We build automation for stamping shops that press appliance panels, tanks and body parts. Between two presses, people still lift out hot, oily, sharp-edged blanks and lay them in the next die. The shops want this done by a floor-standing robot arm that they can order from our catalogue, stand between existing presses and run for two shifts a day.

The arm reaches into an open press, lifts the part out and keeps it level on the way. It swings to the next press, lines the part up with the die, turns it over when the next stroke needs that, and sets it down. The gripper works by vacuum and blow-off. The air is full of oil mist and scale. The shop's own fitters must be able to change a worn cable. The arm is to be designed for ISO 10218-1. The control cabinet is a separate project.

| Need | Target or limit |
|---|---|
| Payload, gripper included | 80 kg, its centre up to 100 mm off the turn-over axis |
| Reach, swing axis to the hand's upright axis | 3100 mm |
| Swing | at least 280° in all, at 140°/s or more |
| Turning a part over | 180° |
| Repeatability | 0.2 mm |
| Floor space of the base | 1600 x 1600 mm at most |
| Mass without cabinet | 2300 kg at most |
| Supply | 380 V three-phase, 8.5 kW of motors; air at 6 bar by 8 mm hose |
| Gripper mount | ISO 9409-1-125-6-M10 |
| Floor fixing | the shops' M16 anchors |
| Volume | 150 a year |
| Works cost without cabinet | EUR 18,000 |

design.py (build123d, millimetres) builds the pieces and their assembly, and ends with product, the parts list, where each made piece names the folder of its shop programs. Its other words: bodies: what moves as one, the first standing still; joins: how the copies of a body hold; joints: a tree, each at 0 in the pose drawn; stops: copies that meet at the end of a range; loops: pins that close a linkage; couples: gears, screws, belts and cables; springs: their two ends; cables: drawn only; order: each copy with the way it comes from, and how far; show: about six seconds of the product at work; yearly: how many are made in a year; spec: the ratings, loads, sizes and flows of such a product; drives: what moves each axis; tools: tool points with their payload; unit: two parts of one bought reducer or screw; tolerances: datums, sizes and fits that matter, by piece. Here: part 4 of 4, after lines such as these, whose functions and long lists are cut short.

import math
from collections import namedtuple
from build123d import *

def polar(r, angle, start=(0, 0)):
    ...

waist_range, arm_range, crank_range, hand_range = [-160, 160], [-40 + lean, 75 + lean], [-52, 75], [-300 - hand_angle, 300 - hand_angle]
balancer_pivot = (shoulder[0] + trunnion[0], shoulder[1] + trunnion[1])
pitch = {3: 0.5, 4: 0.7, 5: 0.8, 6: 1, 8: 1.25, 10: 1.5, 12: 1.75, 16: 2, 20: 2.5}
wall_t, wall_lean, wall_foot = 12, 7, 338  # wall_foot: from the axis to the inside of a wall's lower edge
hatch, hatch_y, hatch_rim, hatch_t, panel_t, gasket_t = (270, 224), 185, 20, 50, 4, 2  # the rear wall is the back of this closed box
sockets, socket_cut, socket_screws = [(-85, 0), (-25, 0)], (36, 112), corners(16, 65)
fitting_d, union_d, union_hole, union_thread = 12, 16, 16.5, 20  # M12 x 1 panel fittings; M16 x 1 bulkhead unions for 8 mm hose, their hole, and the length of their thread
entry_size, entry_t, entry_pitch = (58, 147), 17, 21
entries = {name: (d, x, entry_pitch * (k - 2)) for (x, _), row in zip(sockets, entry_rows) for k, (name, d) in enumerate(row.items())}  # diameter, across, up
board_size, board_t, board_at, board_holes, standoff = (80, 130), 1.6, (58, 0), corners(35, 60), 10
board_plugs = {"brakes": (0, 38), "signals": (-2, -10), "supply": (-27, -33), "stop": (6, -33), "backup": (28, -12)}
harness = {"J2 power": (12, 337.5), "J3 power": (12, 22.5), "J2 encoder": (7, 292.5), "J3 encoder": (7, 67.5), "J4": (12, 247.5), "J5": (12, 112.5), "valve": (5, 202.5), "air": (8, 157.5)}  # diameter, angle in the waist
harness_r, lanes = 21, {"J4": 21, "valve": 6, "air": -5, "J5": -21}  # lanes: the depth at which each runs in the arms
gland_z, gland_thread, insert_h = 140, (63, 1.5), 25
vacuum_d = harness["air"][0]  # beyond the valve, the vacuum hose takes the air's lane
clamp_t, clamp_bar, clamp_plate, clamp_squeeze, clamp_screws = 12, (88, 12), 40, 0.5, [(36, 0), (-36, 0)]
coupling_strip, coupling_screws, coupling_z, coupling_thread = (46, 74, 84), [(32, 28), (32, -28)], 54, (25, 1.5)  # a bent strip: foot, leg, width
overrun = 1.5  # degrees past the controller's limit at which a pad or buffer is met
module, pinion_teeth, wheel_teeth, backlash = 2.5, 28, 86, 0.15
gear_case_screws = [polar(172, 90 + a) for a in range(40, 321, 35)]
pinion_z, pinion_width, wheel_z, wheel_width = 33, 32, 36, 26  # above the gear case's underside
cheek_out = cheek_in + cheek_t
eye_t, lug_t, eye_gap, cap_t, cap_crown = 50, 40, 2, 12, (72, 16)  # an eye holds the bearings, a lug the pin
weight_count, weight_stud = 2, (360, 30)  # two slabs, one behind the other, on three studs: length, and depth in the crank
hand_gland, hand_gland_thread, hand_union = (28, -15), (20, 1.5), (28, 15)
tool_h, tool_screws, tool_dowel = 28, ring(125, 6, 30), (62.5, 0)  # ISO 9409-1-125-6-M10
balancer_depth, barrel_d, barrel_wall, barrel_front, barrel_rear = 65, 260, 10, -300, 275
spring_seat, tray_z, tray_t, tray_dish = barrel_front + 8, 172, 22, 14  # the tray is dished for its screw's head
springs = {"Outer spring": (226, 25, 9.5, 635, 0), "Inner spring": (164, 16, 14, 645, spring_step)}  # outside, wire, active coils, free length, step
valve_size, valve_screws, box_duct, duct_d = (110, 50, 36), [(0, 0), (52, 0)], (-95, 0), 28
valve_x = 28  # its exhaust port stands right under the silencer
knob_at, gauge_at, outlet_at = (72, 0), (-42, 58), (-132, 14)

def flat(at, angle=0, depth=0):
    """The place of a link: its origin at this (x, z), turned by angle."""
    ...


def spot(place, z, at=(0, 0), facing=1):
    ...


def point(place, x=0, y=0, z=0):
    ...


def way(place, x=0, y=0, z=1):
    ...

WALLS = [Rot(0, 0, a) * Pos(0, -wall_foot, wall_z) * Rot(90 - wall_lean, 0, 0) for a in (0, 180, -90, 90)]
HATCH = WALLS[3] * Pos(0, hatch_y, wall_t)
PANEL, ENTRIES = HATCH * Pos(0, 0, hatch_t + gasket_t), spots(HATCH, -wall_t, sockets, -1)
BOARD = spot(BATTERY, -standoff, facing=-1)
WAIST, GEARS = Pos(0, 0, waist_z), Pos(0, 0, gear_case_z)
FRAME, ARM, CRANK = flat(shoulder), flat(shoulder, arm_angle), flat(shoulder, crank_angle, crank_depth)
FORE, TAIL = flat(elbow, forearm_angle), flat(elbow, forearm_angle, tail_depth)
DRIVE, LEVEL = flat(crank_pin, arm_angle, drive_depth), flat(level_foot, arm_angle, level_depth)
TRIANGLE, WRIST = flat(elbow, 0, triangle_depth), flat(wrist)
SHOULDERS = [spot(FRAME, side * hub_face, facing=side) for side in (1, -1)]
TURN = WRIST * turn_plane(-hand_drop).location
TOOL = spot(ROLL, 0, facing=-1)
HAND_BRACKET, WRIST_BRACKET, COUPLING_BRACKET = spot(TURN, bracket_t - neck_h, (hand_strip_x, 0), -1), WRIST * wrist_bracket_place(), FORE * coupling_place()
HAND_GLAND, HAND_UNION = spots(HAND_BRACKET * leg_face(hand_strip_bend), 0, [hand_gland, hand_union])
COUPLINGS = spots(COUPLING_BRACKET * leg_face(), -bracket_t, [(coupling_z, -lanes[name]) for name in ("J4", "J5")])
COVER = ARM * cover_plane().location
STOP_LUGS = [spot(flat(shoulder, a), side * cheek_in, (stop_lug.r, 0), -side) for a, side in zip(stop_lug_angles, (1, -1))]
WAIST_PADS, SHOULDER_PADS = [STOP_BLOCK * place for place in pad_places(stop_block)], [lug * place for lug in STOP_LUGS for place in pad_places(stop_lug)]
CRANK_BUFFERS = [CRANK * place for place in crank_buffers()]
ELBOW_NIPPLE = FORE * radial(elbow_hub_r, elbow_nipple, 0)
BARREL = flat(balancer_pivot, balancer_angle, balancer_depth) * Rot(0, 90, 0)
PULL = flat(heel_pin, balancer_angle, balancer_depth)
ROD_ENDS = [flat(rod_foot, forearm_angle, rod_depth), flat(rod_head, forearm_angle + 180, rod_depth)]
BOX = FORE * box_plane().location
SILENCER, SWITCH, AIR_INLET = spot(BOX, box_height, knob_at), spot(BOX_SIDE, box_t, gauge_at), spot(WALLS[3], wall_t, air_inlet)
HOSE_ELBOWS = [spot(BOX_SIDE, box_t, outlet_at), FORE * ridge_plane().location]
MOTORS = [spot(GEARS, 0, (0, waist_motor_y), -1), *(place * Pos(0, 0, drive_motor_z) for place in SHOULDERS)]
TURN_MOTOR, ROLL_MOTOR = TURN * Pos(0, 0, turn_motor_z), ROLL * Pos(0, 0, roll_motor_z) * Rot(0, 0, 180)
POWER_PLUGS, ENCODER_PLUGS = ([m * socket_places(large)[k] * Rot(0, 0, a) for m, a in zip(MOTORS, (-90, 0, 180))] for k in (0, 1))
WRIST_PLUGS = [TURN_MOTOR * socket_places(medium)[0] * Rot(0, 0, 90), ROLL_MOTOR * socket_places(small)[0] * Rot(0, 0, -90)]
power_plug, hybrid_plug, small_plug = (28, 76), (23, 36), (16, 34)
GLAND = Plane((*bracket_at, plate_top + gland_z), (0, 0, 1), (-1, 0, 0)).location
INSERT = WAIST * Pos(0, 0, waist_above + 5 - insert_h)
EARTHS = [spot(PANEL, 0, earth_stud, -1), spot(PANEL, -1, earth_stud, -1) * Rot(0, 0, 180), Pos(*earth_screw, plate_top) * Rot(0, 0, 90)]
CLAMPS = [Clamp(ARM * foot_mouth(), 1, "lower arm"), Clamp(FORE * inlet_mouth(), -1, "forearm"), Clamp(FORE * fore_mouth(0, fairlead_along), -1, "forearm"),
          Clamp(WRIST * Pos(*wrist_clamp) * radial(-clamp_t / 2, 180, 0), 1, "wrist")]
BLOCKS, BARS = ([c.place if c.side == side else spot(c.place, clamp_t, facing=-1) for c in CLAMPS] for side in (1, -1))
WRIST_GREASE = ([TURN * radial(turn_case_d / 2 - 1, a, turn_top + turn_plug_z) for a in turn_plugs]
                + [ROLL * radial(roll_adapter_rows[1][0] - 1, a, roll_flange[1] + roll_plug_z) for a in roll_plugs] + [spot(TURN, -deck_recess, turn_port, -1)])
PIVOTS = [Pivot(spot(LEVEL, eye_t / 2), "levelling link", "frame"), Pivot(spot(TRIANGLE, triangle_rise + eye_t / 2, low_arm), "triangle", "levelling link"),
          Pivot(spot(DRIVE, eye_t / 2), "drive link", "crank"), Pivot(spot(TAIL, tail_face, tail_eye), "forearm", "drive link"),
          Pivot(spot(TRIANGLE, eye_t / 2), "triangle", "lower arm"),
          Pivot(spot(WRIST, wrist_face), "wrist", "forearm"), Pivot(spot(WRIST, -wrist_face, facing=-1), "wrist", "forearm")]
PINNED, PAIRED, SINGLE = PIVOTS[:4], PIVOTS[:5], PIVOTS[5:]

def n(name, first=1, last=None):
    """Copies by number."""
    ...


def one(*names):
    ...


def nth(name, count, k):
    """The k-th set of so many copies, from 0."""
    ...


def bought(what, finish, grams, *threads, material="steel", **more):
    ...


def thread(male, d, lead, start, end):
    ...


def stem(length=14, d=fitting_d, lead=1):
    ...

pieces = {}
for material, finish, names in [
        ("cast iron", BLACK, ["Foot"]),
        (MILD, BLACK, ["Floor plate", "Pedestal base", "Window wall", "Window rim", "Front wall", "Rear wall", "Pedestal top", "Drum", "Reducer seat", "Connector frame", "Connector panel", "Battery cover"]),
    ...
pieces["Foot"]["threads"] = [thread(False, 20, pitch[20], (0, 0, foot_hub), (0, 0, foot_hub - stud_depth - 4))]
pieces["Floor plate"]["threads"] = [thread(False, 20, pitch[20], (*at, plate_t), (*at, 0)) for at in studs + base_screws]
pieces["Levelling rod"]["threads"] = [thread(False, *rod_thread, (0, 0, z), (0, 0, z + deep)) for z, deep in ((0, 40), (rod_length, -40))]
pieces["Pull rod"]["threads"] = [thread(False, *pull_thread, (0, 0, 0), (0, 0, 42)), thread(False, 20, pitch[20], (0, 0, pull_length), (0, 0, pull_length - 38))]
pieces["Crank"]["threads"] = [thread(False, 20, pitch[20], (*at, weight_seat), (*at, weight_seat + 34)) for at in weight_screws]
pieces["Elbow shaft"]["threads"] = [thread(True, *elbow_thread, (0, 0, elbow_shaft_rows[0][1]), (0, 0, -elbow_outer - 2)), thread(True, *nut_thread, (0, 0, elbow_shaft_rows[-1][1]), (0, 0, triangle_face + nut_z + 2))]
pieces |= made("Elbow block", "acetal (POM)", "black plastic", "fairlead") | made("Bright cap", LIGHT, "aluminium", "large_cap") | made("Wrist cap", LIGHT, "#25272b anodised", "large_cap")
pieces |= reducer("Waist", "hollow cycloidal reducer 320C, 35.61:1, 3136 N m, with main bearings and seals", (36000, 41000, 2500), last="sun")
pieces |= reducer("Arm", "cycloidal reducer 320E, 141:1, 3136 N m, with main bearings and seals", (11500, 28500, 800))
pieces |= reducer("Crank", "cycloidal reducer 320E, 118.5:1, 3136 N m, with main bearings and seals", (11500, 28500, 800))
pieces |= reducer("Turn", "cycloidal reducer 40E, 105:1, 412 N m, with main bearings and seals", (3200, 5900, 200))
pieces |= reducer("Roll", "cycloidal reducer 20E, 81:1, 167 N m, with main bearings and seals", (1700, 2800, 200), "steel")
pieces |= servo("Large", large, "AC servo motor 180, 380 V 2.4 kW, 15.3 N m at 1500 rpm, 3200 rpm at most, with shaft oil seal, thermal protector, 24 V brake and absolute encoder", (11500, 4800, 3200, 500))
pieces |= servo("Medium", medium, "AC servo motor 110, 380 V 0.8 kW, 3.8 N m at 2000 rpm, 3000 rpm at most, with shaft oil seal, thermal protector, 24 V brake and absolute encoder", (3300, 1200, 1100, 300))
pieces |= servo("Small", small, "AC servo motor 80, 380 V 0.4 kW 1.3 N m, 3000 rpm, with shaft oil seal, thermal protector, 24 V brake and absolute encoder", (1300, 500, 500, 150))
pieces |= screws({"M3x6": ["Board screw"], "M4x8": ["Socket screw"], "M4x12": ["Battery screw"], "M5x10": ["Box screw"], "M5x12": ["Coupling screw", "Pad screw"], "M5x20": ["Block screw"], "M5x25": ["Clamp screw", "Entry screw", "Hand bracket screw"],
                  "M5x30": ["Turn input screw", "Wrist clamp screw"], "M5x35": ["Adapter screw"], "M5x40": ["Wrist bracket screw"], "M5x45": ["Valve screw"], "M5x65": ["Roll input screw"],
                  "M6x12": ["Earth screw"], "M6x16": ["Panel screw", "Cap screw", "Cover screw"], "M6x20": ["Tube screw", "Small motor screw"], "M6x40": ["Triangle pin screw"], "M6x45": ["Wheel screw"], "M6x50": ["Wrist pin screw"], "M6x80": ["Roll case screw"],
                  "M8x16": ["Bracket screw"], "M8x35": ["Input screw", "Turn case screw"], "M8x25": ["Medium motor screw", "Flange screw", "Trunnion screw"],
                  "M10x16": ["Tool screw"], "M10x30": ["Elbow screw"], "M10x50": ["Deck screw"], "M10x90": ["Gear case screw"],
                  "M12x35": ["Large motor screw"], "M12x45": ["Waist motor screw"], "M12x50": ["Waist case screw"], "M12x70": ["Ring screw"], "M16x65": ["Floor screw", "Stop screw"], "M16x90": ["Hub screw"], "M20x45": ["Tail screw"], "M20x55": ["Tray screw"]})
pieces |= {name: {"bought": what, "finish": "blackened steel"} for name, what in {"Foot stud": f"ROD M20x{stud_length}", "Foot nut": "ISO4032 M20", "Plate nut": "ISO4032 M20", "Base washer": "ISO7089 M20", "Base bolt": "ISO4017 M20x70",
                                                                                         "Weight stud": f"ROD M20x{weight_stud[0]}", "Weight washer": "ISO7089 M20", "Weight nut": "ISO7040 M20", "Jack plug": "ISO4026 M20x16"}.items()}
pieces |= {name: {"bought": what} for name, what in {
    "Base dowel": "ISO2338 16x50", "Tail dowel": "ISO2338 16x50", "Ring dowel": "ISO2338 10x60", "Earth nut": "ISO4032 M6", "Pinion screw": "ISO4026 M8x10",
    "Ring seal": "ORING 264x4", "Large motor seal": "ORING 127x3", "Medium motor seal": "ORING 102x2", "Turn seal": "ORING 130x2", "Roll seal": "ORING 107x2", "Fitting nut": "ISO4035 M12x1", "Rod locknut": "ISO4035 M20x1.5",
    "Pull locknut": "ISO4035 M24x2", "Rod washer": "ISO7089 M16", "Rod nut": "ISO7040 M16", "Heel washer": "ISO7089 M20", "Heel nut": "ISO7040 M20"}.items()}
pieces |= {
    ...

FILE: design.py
    "Coupling plug": bought("keyed straight hybrid servo plug M23, 600 V 20 A, with brake and encoder contacts and cable clamp", "nickel", 110, thread(False, hybrid_plug[0], 1, (0, 0, 12), (0, 0, 23)), material="zinc"),
    "Coupling nut": bought("locknut M25 x 1.5", "nickel", 12, thread(False, *coupling_thread, (0, 0, 0), (0, 0, 5)), material="brass"),
    "Hand gland": bought("split cable gland M20 x 1.5, for 12 mm", "black plastic", 14, stem(12, *hand_gland_thread), material="PA6"),
    "Hand gland nut": bought("split gland locknut M20 x 1.5", "black plastic", 2, thread(False, *hand_gland_thread, (0, 0, 0), (0, 0, 6)), material="PA6"),
    "Entry block": bought("split cable entry frame, size 24 B, with its seal and five slit strain-relief grommets for 12 mm", "black plastic", 130, material="PA6"),
    "Signal entry": bought("split cable entry frame, size 24 B, with its seal and five slit strain-relief grommets for 4 to 7 mm", "black plastic", 135, material="PA6"),
    "Heavy socket": bought("heavy-duty bulkhead socket, size 24 B, with two levers, earth contact and modular inserts to 500 V 40 A", "#9a9da0 paint", 420, material="aluminium"),
    "Board post": bought("hexagon spacer M3 x 10, male and female", "brass", 2, stem(panel_t, 3, pitch[3]), thread(False, 3, pitch[3], (0, 0, standoff), (0, 0, standoff - 7)), material="brass"),
    "Grease plug": bought("screw plug DIN 908 M10 x 1, with its seal", "zinc steel", 7, stem(8, 10)), "Grease nipple": bought("flush grease nipple DIN 3405 M8 x 1", "zinc steel", 5, stem(6.5, 8)),
    "Wrist plug": bought("headless plug DIN 906 M8 x 1", "zinc steel", 2, stem(7, 8)), "Earth lug": bought("toothed ring lug M6, 4 mm2", "tin", 2, material="copper"),
    "Harness gland": bought("split cable gland M63 x 1.5, with an insert for eight cables", "black plastic", 130, stem(14, *gland_thread), material="PA6"),
    "Gland nut": bought("gland locknut M63 x 1.5", "black plastic", 20, thread(False, *gland_thread, (0, 0, 0), (0, 0, 8)), material="PA6"),
    "Tube insert": bought("split rubber insert 70 x 25 for eight cables", "black rubber", 100, material="rubber NBR"), "Duct grommet": bought("rubber grommet 22 x 28", "black rubber", 3, material="rubber NBR"),
    "Eye bolt": bought("lifting eye bolt DIN 580 M10", "zinc steel", 110, stem(17, 10, pitch[10])),
    "Air union": bought("bulkhead push-in union for 8 mm hose, M16 x 1", "nickel", 35, stem(union_thread, union_d), material="brass"),
    "Union nut": bought("bulkhead nut M16 x 1", "nickel", 5, thread(False, union_d, 1, (0, 0, 0), (0, 0, 5)), material="brass"),
    "Silencer": bought("exhaust silencer, M12 x 1, 8 bore", "aluminium", 45, stem(), material="aluminium"),
    "Pressure switch": bought("vacuum switch 24 V with plug, M12 x 1", "#55585c plastic", 70, stem(), material="PBT"),
    "Hose elbow": bought("swivelling bulkhead push-in elbow for 8 mm hose, M16 x 1", "black plastic", 30, stem(union_thread, union_d), material="PBT"),
    "Valve": bought("valve block with vacuum ejector (100 l/min) and a blow-off valve that feeds its vacuum port, 24 V 3 W, with 8 mm push-in ports and two M8 sockets", "aluminium", 380, material="aluminium")}


def motor_parts(size, k=1):
    return [f"{size} {part}-{k}" for part in ("stator", "brake", "encoder")]


def bearings_of(k):
    """The numbers of a pivot's bearings."""
    return [2 * k + 1, 2 * k + 2] if k < len(PAIRED) else [k + len(PAIRED) + 1]


CAPS = ["Small cap-1", "Small cap-2", "Bright cap-1", "Bright cap-2", "Small cap-3", "Wrist cap-1", "Wrist cap-2"]
EYES = one("Levelling link", "Triangle", "Drive link", "Forearm tail", "Triangle", "Wrist housing", "Wrist housing")
PINS = n("Link pin", 1, 4) + one("Elbow shaft", "Wrist shaft", "Wrist shaft")
LUGS = one("Near cheek", "Levelling link", "Crank", "Drive link")
bodies = {
    "pedestal": one("Floor plate"),
    "frame": one("Frame floor", "Near cheek", "Far cheek", "Strut", "Front web", "Waist output", "Cable tube", "Tube insert", "Arm case", "Crank case", "Near trunnion", "Far trunnion") + n("Floor screw", 1, 12) + n("Tube screw", 1, 4)
    + n("Drive ring", 1, 2) + n("Ring seal", 1, 2) + n("Ring dowel", 1, 4) + n("Ring screw", 1, 32) + n("Grease plug", 3, 7) + motor_parts("Large", 2) + motor_parts("Large", 3) + n("Large motor screw", 1, 8) + n("Large motor seal", 2, 3)
    + n("Power plug", 2, 3) + n("Small plug", 2, 3) + n("Trunnion screw", 1, 8) + n("Grease nipple", 1, 2) + n("Link pin", 1) + n("Link spacer", 1)
    + n("Trunnion shim", 1, 2) + n("Stop dog", 1) + n("Stop screw", 1, 2) + n("Stop lug", 1, 2) + n("Shoulder pad", 1, 4) + n("Pad screw", 3, 6),
    "lower arm": one("Lower arm", "Arm output", "Support bearing outer", "Elbow shaft", "Elbow spacer", "Elbow nut", "Heel pin", "Heel washer", "Heel nut", "Pull ball", "Shoulder block", "Arm cover") + n("Cover screw", 1, 2) + n("Elbow shim", 1, 2)
    + n("Hub screw", 1, 12) + n("Elbow cone", 1, 2) + n("Elbow bush", 1, 2) + n("Elbow screw", 1, 16) + n("Block screw", 1, 2) + n("Clamp bar", 1) + n("Clamp screw", 1, 2),
    "crank": one("Crank", "Crank output", "Support bearing inner") + n("Counterweight", 1, weight_count) + n("Weight stud", 1, 3) + n("Weight washer", 1, 3) + n("Weight nut", 1, 3)
    + one("Large buffer", "Small buffer") + n("Hub screw", 13, 24) + n("Link pin", 3) + n("Link spacer", 3),
    "drive link": one("Drive link") + n("Link pin", 4) + n("Link spacer", 4),
    "levelling link": one("Levelling link") + n("Link pin", 2) + n("Link spacer", 2),
    "forearm": one("Forearm", "Forearm tail", "Wrist shaft", "Valve", "Box hood", "Box side", "Box back", "Silencer", "Pressure switch", "Elbow block", "Fairlead", "Duct grommet", "Coupling bracket")
    + n("Tail dowel", 1, 2) + n("Block screw", 3, 6) + n("Clamp bar", 2, 3) + n("Clamp screw", 3, 6) + n("Grease nipple", 3) + n("Tail screw", 1, 4) + n("Elbow cup", 1, 2)
    + n("Elbow seal", 1, 2) + n("Wrist spacer", 1, 2) + n("Valve screw", 1, 2) + n("Box screw", 1, 2) + n("Fitting nut", 1, 2) + n("Hose elbow", 1, 2) + n("Union nut", 3)
    + [copy for part in ("screw", "socket", "nut", "plug") for copy in n(f"Coupling {part}", 1, 2)],
    "triangle": one("Triangle", "Left rod ball") + [f"Rod {part}-2" for part in ("pin", "washer", "nut")] + n("Triangle pin screw", 1, 6),
    "rod": one("Levelling rod", "Rod end", "Left rod end", "Rod locknut", "Left rod locknut"),
    "wrist": one("Wrist housing", "Turn case", "J4 adapter", "Rod pin", "Rod ball", "Rod washer", "Rod nut") + n("Wrist pin screw", 1, 6) + n("Turn case screw", 1, 12) + n("Adapter screw", 1, 4) + motor_parts("Medium")
    + n("Medium motor screw", 1, 4) + n("Hybrid plug", 1) + one("Turn seal", "Medium motor seal", "Wrist bracket") + n("Wrist plug", 1, 2) + n("Wrist bracket screw", 1, 2) + n("Clamp bar", 4, 5) + n("Wrist clamp screw", 1, 2),
    "hand": one("Turn output", "J5 deck", "J5 face", "J5 adapter", "Roll case") + n("J5 strut", 1, 2) + n("Deck screw", 1, 6) + n("Roll case screw", 1, 8) + motor_parts("Small") + n("Small motor screw", 1, 4) + n("Hybrid plug", 2)
    + one("Roll seal", "Input seal", "Cable drum", "Hand bracket", "Hand gland", "Hand gland nut") + n("Hand bracket screw", 1, 2) + n("Air union", 2) + n("Union nut", 2) + n("Wrist plug", 3, 5),
    "flange": one("Roll output", "Tool flange") + n("Flange screw", 1, 6) + n("Tool screw", 1, 6),
    # the springs are squeezed between the barrel's head and the tray, and are listed with the barrel
    "barrel": one("Barrel", "Barrel head", "Barrel lid", "Rod guide", "Eye bolt", "Jack plug", *springs) + n("Barrel boss", 1, 2) + n("Trunnion bush", 1, 2) + n("Pull bush", 1, 2),
    "piston": one("Pull rod", "Spring tray", "Tray screw", "Pull end", "Pull locknut"),
    "J1 wheel": one("Waist sun", "Waist wheel", "Wheel bearing inner") + n("Wheel screw", 1, 6),
    "J1 rotor": one("Large rotor", "Large key", "Waist pinion", "Pinion screw"),
    "J2 rotor": ["Large rotor-2", "Large key-2", "Arm input-1", "Input screw-1"],
    "J3 rotor": ["Large rotor-3", "Large key-3", "Crank input-1", "Input screw-2"],
    "J4 rotor": one("Medium rotor", "Medium key", "Turn input", "Turn input screw"),
    "J5 rotor": one("Small rotor", "Small key", "Roll input", "Roll input screw")}

# MIG fillet welds, with a leg of 20 round the sides and front of the strut's foot; pedestal and frame are stress-relieved before their seats are faced and bored
welds = [("Pedestal base-1", w) for w in one("Front wall", "Rear wall") + n("Window wall", 1, 2)] + [("Pedestal top-1", w) for w in one("Front wall", "Rear wall", "Drum") + n("Window wall", 1, 2)]
welds += [(a, b) for a in n("Window wall", 1, 2) for b in one("Front wall", "Rear wall")] + list(zip(n("Window wall", 1, 2), n("Window rim", 1, 2))) + [one("Rear wall", "Connector frame"), one("Drum", "Reducer seat")]
welds += [one("Frame floor", p) for p in ("Near cheek", "Far cheek", "Strut")] + [one("Front web", p) for p in ("Near cheek", "Far cheek")] + list(zip(n("Stop lug", 1, 2), one("Near cheek", "Far cheek")))
welds += [one("Stop block", p) for p in ("Reducer seat", "Drum")] + [one("J5 deck", "J5 face")] + [(a, b) for a in n("J5 strut", 1, 2) for b in one("J5 deck", "J5 face")]
welds += [("Barrel-1", p) for p in one("Barrel head", "Barrel lid") + n("Barrel boss", 1, 2)] + [one("Box hood", p) for p in ("Box side", "Box back")]
# seals, dowels, wrapped bushes and rubber inserts are sold oversize, and are drawn as fitted
fits = [one("Wheel bearing inner", "Waist wheel"), one("Tube seal", "Gear case"), one("Support bearing inner", "Crank"), one("Rod guide", "Barrel head")]
fits += [one("Tube insert", "Cable tube"), one("Input seal", "J5 adapter"), one("Duct grommet", "Forearm")]
fits += [(d, "Forearm-1") for d in n("Tail dowel", 1, 2)] + [(b, "Rod guide-1") for b in n("Pull bush", 1, 2)]
fits += [(d, "Floor plate-1") for d in n("Base dowel", 1, 2)] + list(zip(n("Ring dowel", 1, 4), 2 * one("Near cheek") + 2 * one("Far cheek"))) + list(zip(n("Trunnion bush", 1, 2), n("Barrel boss", 1, 2)))
fits += [(p, "Forearm-1") for p in n("Elbow cup", 1, 2) + n("Elbow seal", 1, 2)] + list(zip(PINS, LUGS))
for k, pivot in enumerate(PIVOTS):
    cones, cups = ([f"Link {part}-{b}" for b in bearings_of(k)] for part in ("cone", "cup"))
    bodies[pivot.eye] += cups + [f"Link seal-{k + 1}", CAPS[k]] + nth("Cap screw", 6, k) + n("Cup ring", k + 1) * (k < len(PAIRED))
    bodies[pivot.pin] += cones + [f"Pivot nut-{k + 1}"]
    fits += [(c, PINS[k]) for c in cones] * (k < len(PAIRED)) + [(c, EYES[k]) for c in cups + [f"Link seal-{k + 1}"]]

NEAR, FAR, ABOVE, BELOW = [0, -1, 0], [0, 1, 0], [0, 0, 1], [0, 0, -1]


def hinge(name, on_body, moves, place, axis=None, **more):
    return {"name": name, "type": "hinge", "on": on_body, "moves": moves, "at": point(place), "axis": axis or way(place), **more}

# J2 and J3 each reach both ends only with the other set as in "after": the controller keeps lower arm and crank 28 to 156 degrees apart.
# Pads stand just past the ends of J1 to J3. J4 and J5 turn a full circle or more, and have only the controller's limits; J5 is zeroed on the tool flange's dowel hole.
# The hinges without a range only follow the links, and none of the links' pivots turns all round
joints = [hinge("J1", "pedestal", "frame", WAIST, range=waist_range),
          hinge("J2", "frame", "lower arm", SHOULDERS[0], range=arm_range, after={"J3": -20}),
          hinge("J3", "frame", "crank", SHOULDERS[1], NEAR, range=crank_range, after={"J2": 75}),
          hinge("elbow", "lower arm", "forearm", FORE),
          hinge("crank pin", "crank", "drive link", DRIVE),
          hinge("levelling foot", "frame", "levelling link", LEVEL),
          hinge("triangle pivot", "lower arm", "triangle", TRIANGLE),
          hinge("rod head", "triangle", "rod", ROD_ENDS[1]),
          hinge("wrist pivot", "forearm", "wrist", WRIST),
          hinge("J4", "wrist", "hand", TURN, range=hand_range),
          hinge("J5", "hand", "flange", TOOL, range=[-180, 180]),
          hinge("trunnions", "frame", "barrel", flat(balancer_pivot, 0, balancer_depth)),
          {"name": "stroke", "type": "slide", "on": "barrel", "moves": "piston", "at": point(BARREL, z=barrel_front), "axis": way(BARREL)},
          hinge("J1 wheel", "pedestal", "J1 wheel", GEARS * Pos(0, 0, wheel_z)),
          hinge("J1 rotor", "pedestal", "J1 rotor", MOTORS[0], ABOVE),
          hinge("J2 rotor", "frame", "J2 rotor", MOTORS[1]),
          hinge("J3 rotor", "frame", "J3 rotor", MOTORS[2], NEAR),
          hinge("J4 rotor", "wrist", "J4 rotor", TURN_MOTOR),
          hinge("J5 rotor", "hand", "J5 rotor", ROLL_MOTOR, way(TOOL))]


def put(copies, side=None, travel=None):
    return {"put": [copies] if isinstance(copies, str) else copies, **({"from": side, "travel": travel} if side else {})}


def group(name, *steps):
    return {"group": name, "steps": list(steps)}


def back(side):
    return [-v for v in side]


def motor_steps(size, place, k=1):
    return [put(motor_parts(size, k) + [f"{size} rotor-{k}"]), put(f"{size} key-{k}", way(place, 1, 0, 0), 20)]


def input_steps(name, screw, place):
    """A reducer's input gear goes onto its motor's shaft, and into the reducer with it."""
    return [put(f"{name} input-1", way(place, z=-1), 70), put(screw, way(place, z=-1), 90)]


def eye_steps(k):
    """On the bench, seal and cups are pressed into a paired eye from the cap's side; they shut its inner cone in."""
    side, (inner, outer) = way(PIVOTS[k].place), bearings_of(k)
    return [put(f"Link seal-{k + 1}", side, 70), put([f"Link cone-{inner}", f"Link cup-{inner}"], side, 60), put(f"Cup ring-{k + 1}", side, 50), put(f"Link cup-{outer}", side, 60)]


def pivot_steps(k):
    """With the eye on its pin, the outer cone (or the seal and the single bearing), locknut and cap go on from the cap's side."""
    side, last = way(PIVOTS[k].place), bearings_of(k)[-1]
    bearing = [put(f"Link cone-{last}", side, 60)] if k < len(PAIRED) else [put(f"Link seal-{k + 1}", side, 70), put([f"Link cone-{last}", f"Link cup-{last}"], side, 60)]
    return [*bearing, put(f"Pivot nut-{k + 1}", side, 20), put(CAPS[k], side, 20), put(nth("Cap screw", 6, k), side, 30)]


def pad_steps(name, places, first):
    """Each pad, and its screw, of which the first has this number."""
    return [step for k, place in enumerate(places) for step in (put(f"{name} pad-{k + 1}", way(place), 12), put(f"Pad screw-{first + k}", way(place), 55))]


def clamp_steps(k, block):
    """A clamp is closed round the cables, and then screwed to its casting."""
    side, out = way(BLOCKS[k], 0, -1, 0), way(CLAMPS[k].place)
    return [group(block.lower(), put(f"{block}-1"), put(f"Clamp bar-{k + 1}", side, 20), put(nth("Clamp screw", 2, k), side, 30)), put(f"@{block.lower()}", out, 20), put(nth("Block screw", 2, k), out, 30)]


def nut_steps(copy, nut, place):
    """A bulkhead fitting, and its nut from behind."""
    return [put(copy, way(place), 30), put(nut, way(place, z=-1), 25)]


def shoulder_steps(k, name):
    side, m = way(SHOULDERS[k]), k + 2
    return [put(nth("Ring dowel", 2, k), side, 30), put(one(f"{name} case", f"{name} output"), side, 110), put(nth("Hub screw", 12, k), side, 120), put(f"Ring seal-{k + 1}", side, 40),
            put(f"Drive ring-{k + 1}", side, 50), put(nth("Ring screw", 16, k), side, 90), put(nth("Grease plug", 2, k + 1), side, 20), put(f"Large motor seal-{m}", side, 20),
            group(f"J{m} motor", *motor_steps("Large", MOTORS[k + 1], m), *input_steps(name, f"Input screw-{k + 1}", MOTORS[k + 1])), put(f"@J{m} motor", side, 110), put(nth("Large motor screw", 4, k), side, 240), put([f"Power plug-{m}", f"Small plug-{m}"], [1, 0, 0], 80)]


def put_by_the_opening(copies, travel):
    """Up through the forearm's second opening, and back by so much."""
    return put(copies) | {"path": [[round(travel * v, 3) for v in AHEAD], [round(90 * v, 3) for v in UNDER]]}


OUT, AFT, LID, AHEAD, UNDER = way(PANEL), way(BARREL), way(BOX), way(COUPLINGS[0]), way(COUPLING_BRACKET, z=-1)
# the faces of the gear case on the waist reducer, and of the arm and the crank on their reducers, are closed with flange sealant, which isn't drawn
# the barrel's head and bosses are welded in first, and the bosses are then faced, and bored in line
# the balancer's lid is welded on in a press and is never opened: it holds the springs, also if the rod breaks. The rod is pinned or unpinned with the lower arm nearly upright,
# and the tray pushed 4 forward by a jack screw in place of the lid's plug; the order has it as drawn
order = [
    put("Floor plate-1"), put(n("Foot stud", 1, 4), ABOVE, 150), put(n("Plate nut", 1, 4), BELOW, 110), put(n("Foot nut", 1, 4), BELOW, 70), put(n("Foot", 1, 4), BELOW, 50), put("Base dowel-1", ABOVE, 40),
    put("Harness bracket-1", ABOVE, 20), put(n("Bracket screw", 1, 2), ABOVE, 30), put("Harness gland-1", way(GLAND), 30), put("Gland nut-1", way(GLAND, z=-1), 30), put("Earth lug-3", ABOVE, 20), put("Earth screw-2", ABOVE, 30),
    group("gear case", put("Gear case-1"), put("Tube seal-1", ABOVE, 80), put(n("Grease plug", 1, 2), BELOW, 20), put("Large motor seal-1", BELOW, 20)),
    group("wheel", put("Waist wheel-1"), put(one("Wheel bearing inner", "Wheel bearing outer"), BELOW, 30)),
    group("J1 motor", *motor_steps("Large", MOTORS[0]), put("Waist pinion-1", ABOVE, 70), put("Pinion screw-1", FAR, 20), put(one("Power plug", "Small plug"), [1, 0, 0], 80)),
    group("panel", put("Connector panel-1"), put(n("Heavy socket", 1, 2), OUT, 40), put(n("Socket screw", 1, 8), OUT, 50),
          put("Earth screw-1", OUT, 30), put("Earth lug-1", back(OUT), 30), put("Earth lug-2", back(OUT), 30), put("Earth nut-1", back(OUT), 30)),
    group("battery cover", put("Battery cover-1"), put(n("Board post", 1, 4), back(OUT), 30), put("Brake board-1", back(OUT), 30), put(n("Board screw", 1, 4), back(OUT), 20)),
    group("pedestal", put("Pedestal base-1"), put(one("Front wall", "Rear wall"), ABOVE, 40), put("Window wall-1", way(WALLS[0]), 120), put("Window wall-2", way(WALLS[1]), 120),
          put("Window rim-1", way(WALLS[0]), 40), put("Window rim-2", way(WALLS[1]), 40), put("Connector frame-1", OUT, 40), put("Pedestal top-1", ABOVE, 40), put("Drum-1", ABOVE, 40), put("Reducer seat-1", ABOVE, 70), put("Stop block-1", ABOVE, 30),
          *pad_steps("Waist", WAIST_PADS, 1), put(one("Entry block", "Signal entry"), back(OUT), 30), put(n("Entry screw", 1, 8), back(OUT), 30), *nut_steps("Air union-1", "Union nut-1", AIR_INLET),
          put(one("Waist case", "Waist output", "Waist sun"), ABOVE, 120), put(n("Waist case screw", 1, 16), ABOVE, 80), put("@wheel", BELOW, 500), put(n("Wheel screw", 1, 6), BELOW, 500),
          put("@gear case", BELOW, 500), put(n("Gear case screw", 1, len(gear_case_screws)), BELOW, 520), put("@J1 motor", BELOW, 500), put(n("Waist motor screw", 1, 4), BELOW, 450),
          put("Cable tube-1", ABOVE, 220), put(n("Tube screw", 1, 4), ABOVE, 30), put("Tube insert-1", ABOVE, 40), put("Grease plug-7", ABOVE, 20),
          put("Panel gasket-1", OUT, 20), put("@panel", OUT, 60), put(n("Panel screw", 1, 6), OUT, 50), put("Battery gasket-1", OUT, 40), put("@battery cover", OUT, 70), put(n("Battery screw", 1, 4), OUT, 40)),
    put("@pedestal", ABOVE, 220), put(n("Base washer", 1, 4), ABOVE, 40), put(n("Base bolt", 1, 4), ABOVE, 90), put("Base dowel-2", ABOVE, 70),
    *(group(f"{name.lower()}", put(f"{name}-1"), put(f"Stop lug-{k + 1}", way(STOP_LUGS[k]), 20)) for k, name in enumerate(("Near cheek", "Far cheek"))),
    group("frame", put("Frame floor-1"), put("Strut-1", ABOVE, 40), put("@near cheek", NEAR, 90), put("Front web-1", FAR, 420), put("@far cheek", FAR, 90), put("Link pin-1", FAR, 560),
          put("Stop dog-1", ABOVE, 80), put(n("Stop screw", 1, 2), ABOVE, 130), *pad_steps("Shoulder", SHOULDER_PADS, 3)),
    put("@frame", ABOVE, 40), put(n("Floor screw", 1, 12), ABOVE, 680),
    group("piston", put("Pull rod-1"), put("Spring tray-1", AFT, 30), put("Tray screw-1", AFT, 70)),
    group("guide", put("Rod guide-1"), put("Pull bush-1", back(AFT), 50), put("Pull bush-2", AFT, 50)),
    group("balancer", put("Barrel-1"), put("Barrel head-1", back(AFT), 30), put("Barrel boss-1", NEAR, 30), put("Barrel boss-2", FAR, 30),
          put("@guide", AFT, 640), put("Outer spring-1", AFT, 600), put("Inner spring-1", AFT, 600), put("@piston", AFT, 720), put("Pull locknut-1", back(AFT), 20), put(one("Pull end", "Pull ball"), back(AFT), 60),
          put("Barrel lid-1", AFT, 20), put(one("Jack plug", "Eye bolt"), AFT, 30), put("Trunnion bush-1", NEAR, 30), put("Trunnion bush-2", FAR, 30)),
    group("crank", put("Crank-1"), *(put(copy, way(place), 12) for copy, place in zip(one("Large buffer", "Small buffer"), CRANK_BUFFERS)), put("Link pin-3", FAR, 200),
          put(one("Support bearing inner", "Support bearing outer"), NEAR, 40)),
    group("lower arm", put("Lower arm-1"), *clamp_steps(0, "Shoulder block"), put("Arm cover-1", way(COVER), 20), put(n("Cover screw", 1, 2), way(COVER), 30),
          put("Heel pin-1", FAR, 240), put("@balancer", NEAR, 280), put("Heel washer-1", NEAR, 130), put("Heel nut-1", NEAR, 130), put("@crank", FAR, 90)),
    put("@lower arm", ABOVE, 450), put("Trunnion shim-1", NEAR, 20), put("Trunnion shim-2", FAR, 20), put("Near trunnion-1", NEAR, 70), put("Far trunnion-1", FAR, 260), put(n("Trunnion screw", 1, 4) + n("Grease nipple", 1), NEAR, 30), put(n("Trunnion screw", 5, 8) + n("Grease nipple", 2), FAR, 230),
    *shoulder_steps(0, "Arm"), *shoulder_steps(1, "Crank"),
    put(n("Weight stud", 1, 3), FAR, 40), *(put(slab_copy, FAR, weight_stud[0]) for slab_copy in n("Counterweight", 1, weight_count)), put(n("Weight washer", 1, 3), FAR, 40), put(n("Weight nut", 1, 3), FAR, 40),
    # each paired eye is pressed onto its pin by a sleeve that reaches its inner cone through the outer cup, so that no roller takes the force
    # the tail's pivot is pressed together on the bench, and the forearm is bolted to the tail once it hangs in the elbow
    group("tail", put("Forearm tail-1"), *eye_steps(3)),
    group("drive link", put("Drive link-1"), *eye_steps(2), put("Link pin-4", FAR, 130), put("Link spacer-4", NEAR, 70), put("@tail", NEAR, 70), *pivot_steps(3)),
    put("Link spacer-3", NEAR, 420), put("@drive link", NEAR, 420), *pivot_steps(2),
    group("valve box", put("Box hood-1"), put("Box side-1", NEAR, 20), put("Box back-1", FAR, 20), put("Silencer-1", LID, 30), put("Fitting nut-1", back(LID), 100),
          *nut_steps("Pressure switch-1", "Fitting nut-2", SWITCH), *nut_steps("Hose elbow-1", "Union nut-3", HOSE_ELBOWS[0])),
    group("couplings", put("Coupling bracket-1"), put(n("Coupling socket", 1, 2), back(AHEAD), 30), put(n("Coupling nut", 1, 2), AHEAD, 30)),
    group("forearm", put("Forearm-1"), put(one("Elbow cone", "Elbow cup"), NEAR, 50), put("Elbow spacer-1", FAR, 140), put(["Elbow cone-2", "Elbow cup-2"], FAR, 50), put("Elbow seal-1", NEAR, 20), put("Elbow seal-2", FAR, 20),
          put_by_the_opening("@couplings", 65), put(n("Coupling screw", 1, 2), UNDER, 30), put_by_the_opening(n("Coupling plug", 1, 2), 13),
          *clamp_steps(1, "Elbow block"), *clamp_steps(2, "Fairlead"), put("Duct grommet-1", LID, 20), put("Hose elbow-2", way(HOSE_ELBOWS[1]), 30),
          put("Grease nipple-3", way(ELBOW_NIPPLE), 20), put("Valve-1", LID, 30), put(n("Valve screw", 1, 2), LID, 60), put("@valve box", LID, 60), put(n("Box screw", 1, 2), LID, 100)),
    put("@forearm", way(FORE, 0, 1, 0), 340), put("Elbow shim-1", NEAR, 20), put("Elbow shim-2", FAR, 20), put("Elbow bush-1", NEAR, 80), put("Elbow bush-2", FAR, 80), put(n("Elbow screw", 1, 8), NEAR, 40), put(n("Elbow screw", 9, 16), FAR, 40), put("Elbow shaft-1", NEAR, 340), put("Elbow nut-1", FAR, 30),
    put(n("Tail dowel", 1, 2), FAR, 70), put(n("Tail screw", 1, 4), FAR, 80),
    group("J4 motor", *motor_steps("Medium", TURN_MOTOR), *input_steps("Turn", "Turn input screw-1", TURN_MOTOR)),
    group("J5 motor", *motor_steps("Small", ROLL_MOTOR), *input_steps("Roll", "Roll input screw-1", ROLL_MOTOR)),
    group("J4 drive", put(one("Turn case", "Turn output")), put("Turn seal-1", ABOVE, 20), put("J4 adapter-1", ABOVE, 40), put(n("Adapter screw", 1, 4), ABOVE, 50),
          *(put(f"Wrist plug-{k + 1}", way(WRIST_GREASE[k]), 20) for k in (0, 1, 4)), put("Medium motor seal-1", ABOVE, 20), put("@J4 motor", ABOVE, 90), put(n("Medium motor screw", 1, 4), ABOVE, 210)),
    group("J5 drive", put(one("Roll case", "Roll output")), put("Roll seal-1", [-1, 0, 0], 20), put("J5 adapter-1", [-1, 0, 0], 30), put("Input seal-1", [-1, 0, 0], 20),
          *(put(f"Wrist plug-{k + 1}", way(WRIST_GREASE[k]), 20) for k in (2, 3))),
    group("hand bracket", put("Hand bracket-1"), *nut_steps("Hand gland-1", "Hand gland nut-1", HAND_GLAND), *nut_steps("Air union-2", "Union nut-2", HAND_UNION)),
    group("J5 bracket", put("J5 deck-1"), put("J5 face-1", BELOW, 20), put(n("J5 strut", 1, 2), BELOW, 140), put("Cable drum-1", ABOVE, 20), put("@hand bracket", [-1, 0, 0], 50), put(n("Hand bracket screw", 1, 2), BELOW, 30)),
    group("wrist", put("Wrist housing-1"), put("Rod pin-1", NEAR, 20), put(n("Wrist pin screw", 1, 6), FAR, 270), put("@J4 drive", BELOW, 290), put(n("Turn case screw", 1, 12), BELOW, 50), put("Hybrid plug-1", [1, 0, 0], 20),
          put("Wrist bracket-1", BELOW, 60), put(n("Wrist bracket screw", 1, 2), FAR, 50), put("Clamp bar-5", BELOW, 20), put("Clamp bar-4", BELOW, 20), put(n("Wrist clamp screw", 1, 2), BELOW, 40),
          put("@J5 bracket", BELOW, 50), put(n("Deck screw", 1, 6), BELOW, 220), put("@J5 drive", [1, 0, 0], 130), put(n("Roll case screw", 1, 8), [1, 0, 0], 120),
          put("@J5 motor", [-1, 0, 0], 210), put(n("Small motor screw", 1, 4), [-1, 0, 0], 220), put("Hybrid plug-2", FAR, 60), put("Tool flange-1", [1, 0, 0], 20), put(n("Flange screw", 1, 6) + n("Tool screw", 1, 6), [1, 0, 0], 50)),
    put("@wrist", [-1, 0, 0], 200), put("Wrist shaft-1", NEAR, 280), put("Wrist spacer-1", NEAR, 70), put("Wrist spacer-2", FAR, 70), *pivot_steps(5), *pivot_steps(6),
    group("rod", put("Levelling rod-1"), put("Rod locknut-1", way(ROD_ENDS[0], -1, 0, 0), 20), put(one("Rod end", "Rod ball"), way(ROD_ENDS[0], -1, 0, 0), 60),
          put("Left rod locknut-1", way(ROD_ENDS[1], -1, 0, 0), 20), put(one("Left rod end", "Left rod ball"), way(ROD_ENDS[1], -1, 0, 0), 60)),
    put("@rod", NEAR, 110), put("Rod washer-1", NEAR, 30), put("Rod nut-1", NEAR, 30),
    group("levelling link", put("Levelling link-1"), *eye_steps(0), put("Link pin-2", FAR, 120), put("Link spacer-2", NEAR, 70)),
    put("Link spacer-1", NEAR, 70), put("@levelling link", NEAR, 70), *pivot_steps(0),
    group("triangle", put("Triangle-1"), *eye_steps(1), *eye_steps(4), put("Rod pin-2", FAR, 20), put(n("Triangle pin screw", 1, 6), NEAR, 60)),
    put("@triangle", NEAR, 120), *pivot_steps(1), *pivot_steps(4), put("Rod washer-2", FAR, 30), put("Rod nut-2", FAR, 30)]

# Supply. The cabinet (left out) holds the main switch and fuses, the five drives, the 24 V supply and the two-channel stop relay, which takes the torque off and opens two contactors.
#   Power socket:  380 V three-phase from each drive: 25 A peak for J1 to J3 (2.5 mm2), 7 A for J4 (1 mm2), 3 A for J5 (0.75 mm2).
#   Earth:         from the power socket to the panel's stud and on to the floor plate; each motor, and the link that carries it, is earthed by a core of its cable.
#   Signal socket: 24 V 4 A for the brake board, its stop loop, a release and a check line for each brake, 5 V 0.15 A and data for each encoder, 24 V 0.2 A for the valve and the vacuum switch.
#   Brake board:   all the brakes' current runs through both stop contactors in series (force-guided, and watched by the stop relay), so a stop cuts it whatever else has failed.
#                  Behind them each brake (0.8 A for J1 to J3, 0.4 A for J4, 0.3 A for J5) has its own fuse, a 100 V switch that the controller checks at every start, and a 37 V clamp that lets it close in
#                  some 40 ms; two cores of its motor's cable reach it. To free someone, a hand-held release unit is plugged into the signal socket in the cabinet's place.
#                  The board's 3.6 V cell, behind a diode and a resistor, keeps the encoders' turn counts while the power is off. The board comes out on its cover, on leads that let it 120 out.
#   J1 to J3 have a power and an encoder cable each. J4 and J5 have one 12 mm hybrid cable each, whose screened encoder pairs branch off to the signal socket inside the connector box.
#                  Each ends at a coupling in the forearm, from which a short lead runs on to the motor. Every frame, gland and clamp is split, so all are laid and changed with their plugs on.
#   Air:           6 bar from the rear wall's union to the valve block, whose ejector breathes out through an 8 bore. Vacuum and blow-off air share the block's port, the switch, and one hose:
#                  along the forearm's ridge, through its nose, and beside the J5 cable to a union on the hand, from which the gripper's own hose loops over J5.
WORLD = Pos()


def via(body, place, at, heading):
    return [body, point(place, *at), way(place, *Vector(heading).normalized())]


def cable(d, *through, finish="black rubber"):
    return {"d": d, "finish": finish, "through": list(through)}


def into_plug(body, place, size):
    return via(body, place, (-1.4 * size[0], 0, size[1]), (1, 0, 0))


def from_socket(across, up):
    return via("pedestal", PANEL, (across, up, -20), (0, 0, -1))


def out_of_the_box(name, start=None):
    """From the back of its socket, straight through its entry frame."""
    at = entries[name][1:]
    return [start or from_socket(*at), *(via("pedestal", HATCH, (*at, z), (0, 0, -1)) for z in (-wall_t, -wall_t - entry_t))]


def service_loop(name):
    """One open turn to the side, which lets the panel come 150 out once the entry frames, J1's plugs and the earth screw are undone"""
    _, across, up = entries[name]
    side = 1 if across > sockets[0][0] else -1
    turn = [(192, 80, 372, (0, side, -0.1)), (248, 145, 345, (1, 0, -0.25)), (302 + up / 4, 80, 305, (0, -side, -0.2))]
    return [*out_of_the_box(name), *(via("pedestal", WORLD, (x, across + side * y, z + 0.8 * up), heading) for x, y, z, heading in turn)]


def up_the_waist(name, *onward, start=None, **more):
    """From the panel through the gland and up the cable tube; the length between gland and insert takes J1's twist."""
    d, angle = harness[name]
    x, y = polar(harness_r, angle)
    return cable(d, *(start or service_loop(name)), *(via("pedestal", GLAND, (x, y, z), ABOVE) for z in (-14, 18)), via("pedestal", WORLD, (x, y, 470), ABOVE),
                 *(via("frame", INSERT, (x, y, z), ABOVE) for z in (0, insert_h)), *onward, **more)


def out_to_shoulder(side, x, place, size):
    """Out through the cheek's window, and up into the plug."""
    end = into_plug("frame", place, size)
    return [via("frame", WORLD, (x + 70, side * 100, 892), (-0.3, side, 0)), via("frame", WORLD, (x, side * cheek_out, 880), (0, side, 0)),
            via("frame", WORLD, ((x + end[1][0]) / 2, end[1][1] - side * 40, 1010), ((end[1][0] - x) / 250, side * 0.45, 1)), end]


def through_clamp(k, name, heading=1):
    return [via(CLAMPS[k].body, CLAMPS[k].place, (lanes[name], 0, z), (0, 0, heading)) for z in (0, clamp_t)[::heading]]


def helix(body, place, start, end, r, turns, phase):
    """Turns about the line from start to end, which runs nearly along X; phase: where the first begins, from Y toward Z."""
    start, run = Vector(start), Vector(end) - Vector(start)
    spokes = [(k / (4 * turns), phase + 90 * k) for k in range(4 * turns + 1)]
    return [via(body, place, start + run * share + Vector(0, *polar(r, angle)), run + Vector(0, *polar(2 * math.pi * r * turns, angle + 90))) for share, angle in spokes]


def up_the_arm(name):
    """In a belly of 540 or more toward the near cheek, of which J2 needs 500 at full reach; then up the lower arm in two open turns, which give the elbow its 280 of length."""
    lane = lanes[name]
    y = -0.7 * lane
    return [via("frame", WORLD, (-55, y - 105, 892 - lane / 2), (-0.6, -0.8, 0.1)), via("frame", WORLD, (-150, y - 155, 884), (-1, 0, -0.1)), via("frame", WORLD, (-240, y - 105, 896 + lane / 2), (-0.55, 0.7, 0.45)),
            *through_clamp(0, name, -1), via("lower arm", ARM, (70, 60, lane - 35), (1, 0.6, -0.2)), *helix("lower arm", ARM, (250, 100, lane), (880, 76, lane), 62, 2, 0)[:-1],
            via("lower arm", ARM, (900, 100, lane - 10), (1, -0.25, 0.2)), via("lower arm", ARM, (1000, 52, lane), (1, -0.15, 0)), *through_clamp(1, name, -1), via("forearm", FORE, (-118, 130, lane), (-0.1, 1, 0)),
            via("forearm", FORE, (-230, 222, lane), (-1, 0.05, 0)), via("forearm", FORE, (-560, 150, lane), (-1, -0.25, 0))]


def to_the_coupling(name, place):
    return up_the_waist(name, *up_the_arm(name), via("forearm", FORE, (-830, 62, lanes[name]), (-1, -0.2, 0)), via("forearm", place, (0, 0, -55), ABOVE))


def from_coupling(place):
    return [via("forearm", place, (0, 0, z), ABOVE) for z in (76, 140)] + [via("forearm", place, (-15, 0, 175), (-1, 0, 1))]


def round_the_nose(name):
    """A free loop of 400 between fairlead and wrist clamp. J3 needs 335 of it at +75; it touches nothing, and bends at R 43 at -52 and at R 59 or more from -10 on."""
    lane = lanes[name]
    return [*through_clamp(2, name), via("forearm", WRIST, (196, -95, lane), (0, -1, 0)), via("wrist", WRIST, (128, -164, lane), (-1, 0, 0)), via("wrist", WRIST, (45, -134, lane), (-0.87, 0.5, 0)), *through_clamp(3, name)]


def round_the_hand(place, end, shift, sag):
    """A free loop of 860 (the hose, outside it, 900) in an abrasion sleeve. It hangs slack at J4's zero, and lies round the neck at its ends, pulled by 1 N and bent at R 60 or more."""
    return [via("wrist", TURN, (125, 62 - shift, 20 + shift), (-0.65, 0.6, -0.5)), via("wrist", TURN, (-5, 160 + shift, -125 - sag), (-0.7, 0.3, -0.6)), via("hand", TURN, (-140, 172 + shift, -140 - sag), (-0.85, -0.1, 0.5)),
            via("hand", TURN, (-232 - shift, 118, -42), (-0.3, -0.6, 0.75)), via("hand", TURN, (-208 - shift, 42 - 1.6 * shift, 14 + shift), (0.8, -0.6, 0)), via("hand", place, (0, 0, end), BELOW)]


def duct(across):
    return [via("forearm", BOX, (box_duct[0], across, z), ABOVE) for z in (-12, 0)]


def at_the_valve(across, up=28):
    return via("forearm", BOX, (valve_x - valve_size[0] / 2, across, up), (1, 0, 0))


def to_the_valve(name):
    across = -4 if name == "valve" else 4
    return [via("forearm", BOX, (box_duct[0] + 44, across, -54), (-1, 0, 0)), *duct(across), via("forearm", BOX, (box_duct[0] + 28, 1.5 * across, 28), (1, 0, 0)), at_the_valve(2 * across)]


def reverse(points):
    return [[body, at, back(heading)] for body, at, heading in points[::-1]]


def under_the_waist(name, place, size):
    start, end = out_of_the_box(name), into_plug("pedestal", place, size)
    (x, y, z), (_, across, height) = end[1], start[-1][1]
    return cable(entries[name][0], *start, via("pedestal", WORLD, (210, across + 60, height), (-0.3, 1, -0.2)), via("pedestal", WORLD, (x + 16, y - 62, z - 75), (-0.5, 1, -0.1)), end)


def board_lead(d, name, across, up, reach, depth):
    """From its plug on the board to the back of a socket, in a bight that reaches so far up or down the box, at this depth."""
    x, y = board_at[0] + board_plugs[name][0], board_at[1] - board_plugs[name][1]
    side = math.copysign(1, reach)
    return cable(d, via("pedestal", BOARD, (*board_plugs[name], board_t), ABOVE), via("pedestal", PANEL, (x + 8, y + side * 30, -depth), (0.2, side, 0)),
                 via("pedestal", PANEL, ((x + across) / 2 + 8, reach, -depth), (-1, 0, 0)), via("pedestal", PANEL, (across + 2, up + side * (depth - 20), -depth), (-0.1, -side, 0)), *reverse([from_socket(across, up)]), finish="grey plastic")


def lug(k, heading):
    return via("pedestal", EARTHS[k], (18, 0, 2.8), (heading, 0, 0))


cables = [
    under_the_waist("J1 power", POWER_PLUGS[0], power_plug),
    under_the_waist("J1 encoder", ENCODER_PLUGS[0], small_plug),
    up_the_waist("J2 power", *out_to_shoulder(-1, -50, POWER_PLUGS[1], power_plug)),
    up_the_waist("J3 power", *out_to_shoulder(1, -50, POWER_PLUGS[2], power_plug)),
    up_the_waist("J2 encoder", *out_to_shoulder(-1, -78, ENCODER_PLUGS[1], small_plug)),
    up_the_waist("J3 encoder", *out_to_shoulder(1, -78, ENCODER_PLUGS[2], small_plug)),
    to_the_coupling("J4", COUPLINGS[0]),
    to_the_coupling("J5", COUPLINGS[1]),
    cable(harness["J4"][0], *from_coupling(COUPLINGS[0]), *round_the_nose("J4"), via("wrist", WRIST, (-118, -82, 12), (-0.8, 0.6, -0.15)), into_plug("wrist", WRIST_PLUGS[0], hybrid_plug)),
    cable(harness["J5"][0], *from_coupling(COUPLINGS[1]), *round_the_nose("J5"), *round_the_hand(HAND_GLAND, 22, 0, 26), via("hand", HAND_GLAND, (0, 0, -12), BELOW), into_plug("hand", WRIST_PLUGS[1], hybrid_plug)),
    up_the_waist("valve", *up_the_arm("valve"), *to_the_valve("valve")),
    up_the_waist("air", *up_the_arm("air"), *to_the_valve("air"), start=[via("pedestal", AIR_INLET, (0, 0, -union_thread - 6), BELOW)], finish="blue plastic"),
    # the encoder pairs of the two hybrid cables, which leave their jackets behind the power socket
    *(cable(5, from_socket(-33, up), via("pedestal", PANEL, (-55, up, -42), (-1, 0, 0)), reverse([from_socket(-77, up)])[0]) for up in (entries[name][2] - 10 for name in ("J4", "J5"))),
    board_lead(5, "supply", -12, -4, -70, 40), board_lead(5, "stop", -12, -28, -86, 46), board_lead(5, "signals", -12, 8, 76, 42), board_lead(3, "backup", -12, 32, 72, 33), board_lead(6, "brakes", -97, 30, 87, 48),
    # earth
    cable(4, from_socket(-97, -30), via("pedestal", PANEL, (-102, -52, -42), (-0.2, -1, 0)), via("pedestal", PANEL, (-102, -78, -24), (0.2, -0.2, 1)), lug(1, -1), finish="green plastic"),
    cable(4, lug(0, 1), via("pedestal", PANEL, (-16, -64, -14), (0, 1, -0.8)), *out_of_the_box("earth")[1:], via("pedestal", WORLD, (262, -38, 270), (0, -0.4, -1)), lug(2, -1), finish="green plastic"),
    # in the valve box: exhaust, and the switch's tube and lead
    cable(10, via("forearm", BOX, (*knob_at, valve_size[2]), ABOVE), via("forearm", SILENCER, (0, 0, -14), ABOVE), finish="black plastic"),
    cable(4, via("forearm", BOX, (-22, -12, valve_size[2]), ABOVE), via("forearm", SWITCH, (-2.5, 0, -14), ABOVE), finish="blue plastic"),
    cable(3, via("forearm", BOX, (-12, -12, valve_size[2]), ABOVE), via("forearm", SWITCH, (2.5, 0, -14), ABOVE)),
    # vacuum and blow-off for the gripper: out of the box, along the ridge, and from the nose to the hand
    cable(vacuum_d, *reverse([at_the_valve(17, outlet_at[1])]), via("forearm", BOX, (outlet_at[0] + 36, 17, outlet_at[1]), (-1, 0, 0)), via("forearm", BOX, (outlet_at[0], -19, outlet_at[1]), (0, -1, 0)),
          via("forearm", HOSE_ELBOWS[0], (0, 0, -union_thread - 6), ABOVE), finish="black plastic"),
    cable(vacuum_d, via("forearm", HOSE_ELBOWS[0], (-24, 0, 13), (-1, 0, 0)), via("forearm", BOX, (-280, -55, 8), (-1, 0.15, 0)), via("forearm", HOSE_ELBOWS[1], (-24, 0, 13), (1, 0, 0)), finish="black plastic"),
    cable(vacuum_d, via("forearm", HOSE_ELBOWS[1], (0, 0, -union_thread - 6), BELOW), *round_the_nose("air"), *round_the_hand(HAND_UNION, 14, 14, 0), finish="black plastic")]
product = {
    "name": "Parallel-link stamping robot, 3100 reach, 80 kg",
    "yearly": 150,

    "pieces": pieces,
    "bodies": bodies,
    "joins": [[a, b, "weld"] for a, b in welds] + [[a, b, "press"] for a, b in fits],
    "tolerances": {"together": [["Floor plate", "Pedestal base"]]},
    "joints": joints,
    "stops": [{"joint": joint, "at": limit + side * overrun, "between": [part, f"{name} pad-{k}"]} for joint, limits, part, name, numbers in (
        ("J1", waist_range, "Stop dog-1", "Waist", (1, 2)), ("J2", arm_range, "Lower arm-1", "Shoulder", (2, 1)), ("J3", crank_range, "Crank-1", "Shoulder", (3, 4))) for limit, side, k in zip(limits, (-1, 1), numbers)],
    "loops": [{"between": pair, "at": point(place), "axis": NEAR} for pair, place in (
        (["drive link", "forearm"], spot(PIVOTS[3].place, -eye_t / 2)), (["levelling link", "triangle"], spot(PIVOTS[1].place, -eye_t / 2)), (["rod", "wrist"], ROD_ENDS[0]), (["piston", "lower arm"], PULL))],
    "couples": [{"follows": follows, "drive": drive, "ratio": ratio, "between": one(f"{name} {part}", f"{name} output"), "unit": True} for follows, drive, ratio, name, part in (
        ("J1 wheel", "J1", -35.61, "Waist", "sun"), ("J2 rotor", "J2", 141, "Arm", "input"), ("J3 rotor", "J3", 118.5, "Crank", "input"), ("J4 rotor", "J4", 105, "Turn", "input"), ("J5 rotor", "J5", 81, "Roll", "input"))]
    + [{"follows": "J1 rotor", "drive": "J1 wheel", "ratio": -wheel_teeth / pinion_teeth, "between": one("Waist pinion", "Waist wheel")}],
    "springs": [{"copy": f"{name}-1", "from": ["barrel", point(BARREL, z=spring_seat + step)], "to": ["piston", point(BARREL, z=tray_z - step)]} for name, (*_, step) in springs.items()],
    # motor torque x ratio x 0.85; three times that for a moment. With the payload, the balancer (up to 4800 N m) leaves J2 1340 to hold, and the counterweight leaves J3 1140
    "drives": [{"joint": joint, "by": [f"{size} stator-{k}", f"{size} rotor-{k}"], "rated": rated, "peak": 3 * rated, "speed": speed, "brake": True} for joint, size, k, rated, speed in (
        ("J1", "Large", 1, 1400, 164.1), ("J2", "Large", 2, 1830, 120), ("J3", "Large", 3, 1540, 156.7), ("J4", "Medium", 1, 335, 167.7), ("J5", "Small", 1, 88, 180))],
    "tools": [{"on": "Tool flange-1", "at": point(TOOL, z=tool_h), "payload_kg": 80}],
    "cables": cables,
    "order": order,
    "show": [{"move": {"J2": 62, "J3": -8, "J4": -180}, "seconds": 1.4}, {"move": {"J2": 34, "J3": -14}, "seconds": 0.8}, {"move": {"J1": 100, "J4": -60, "J5": 180}, "seconds": 1.4},
             {"move": {"J2": 70, "J3": 6}, "seconds": 1}, {"move": {"J1": 0, "J2": 0, "J3": 0, "J4": 0, "J5": 0}, "seconds": 1.6}],
    "spec": {"grams": 2070000, "volts": 380, "watts": 8500, "mates": [["Tool flange-1", "PCD 125"]],
             # the two ends of the air's way; the hoses and the valve between them are among the cables and the bought pieces
             "flows": [{"of": "air", "bar": 6, "in": point(AIR_INLET, z=12), "out": point(AIR_INLET, z=-union_thread - 4), "bore": 5},
                       {"of": "air", "bar": 6, "in": point(HAND_UNION, z=12), "out": point(HAND_UNION, z=-union_thread - 4), "bore": 5}]}}
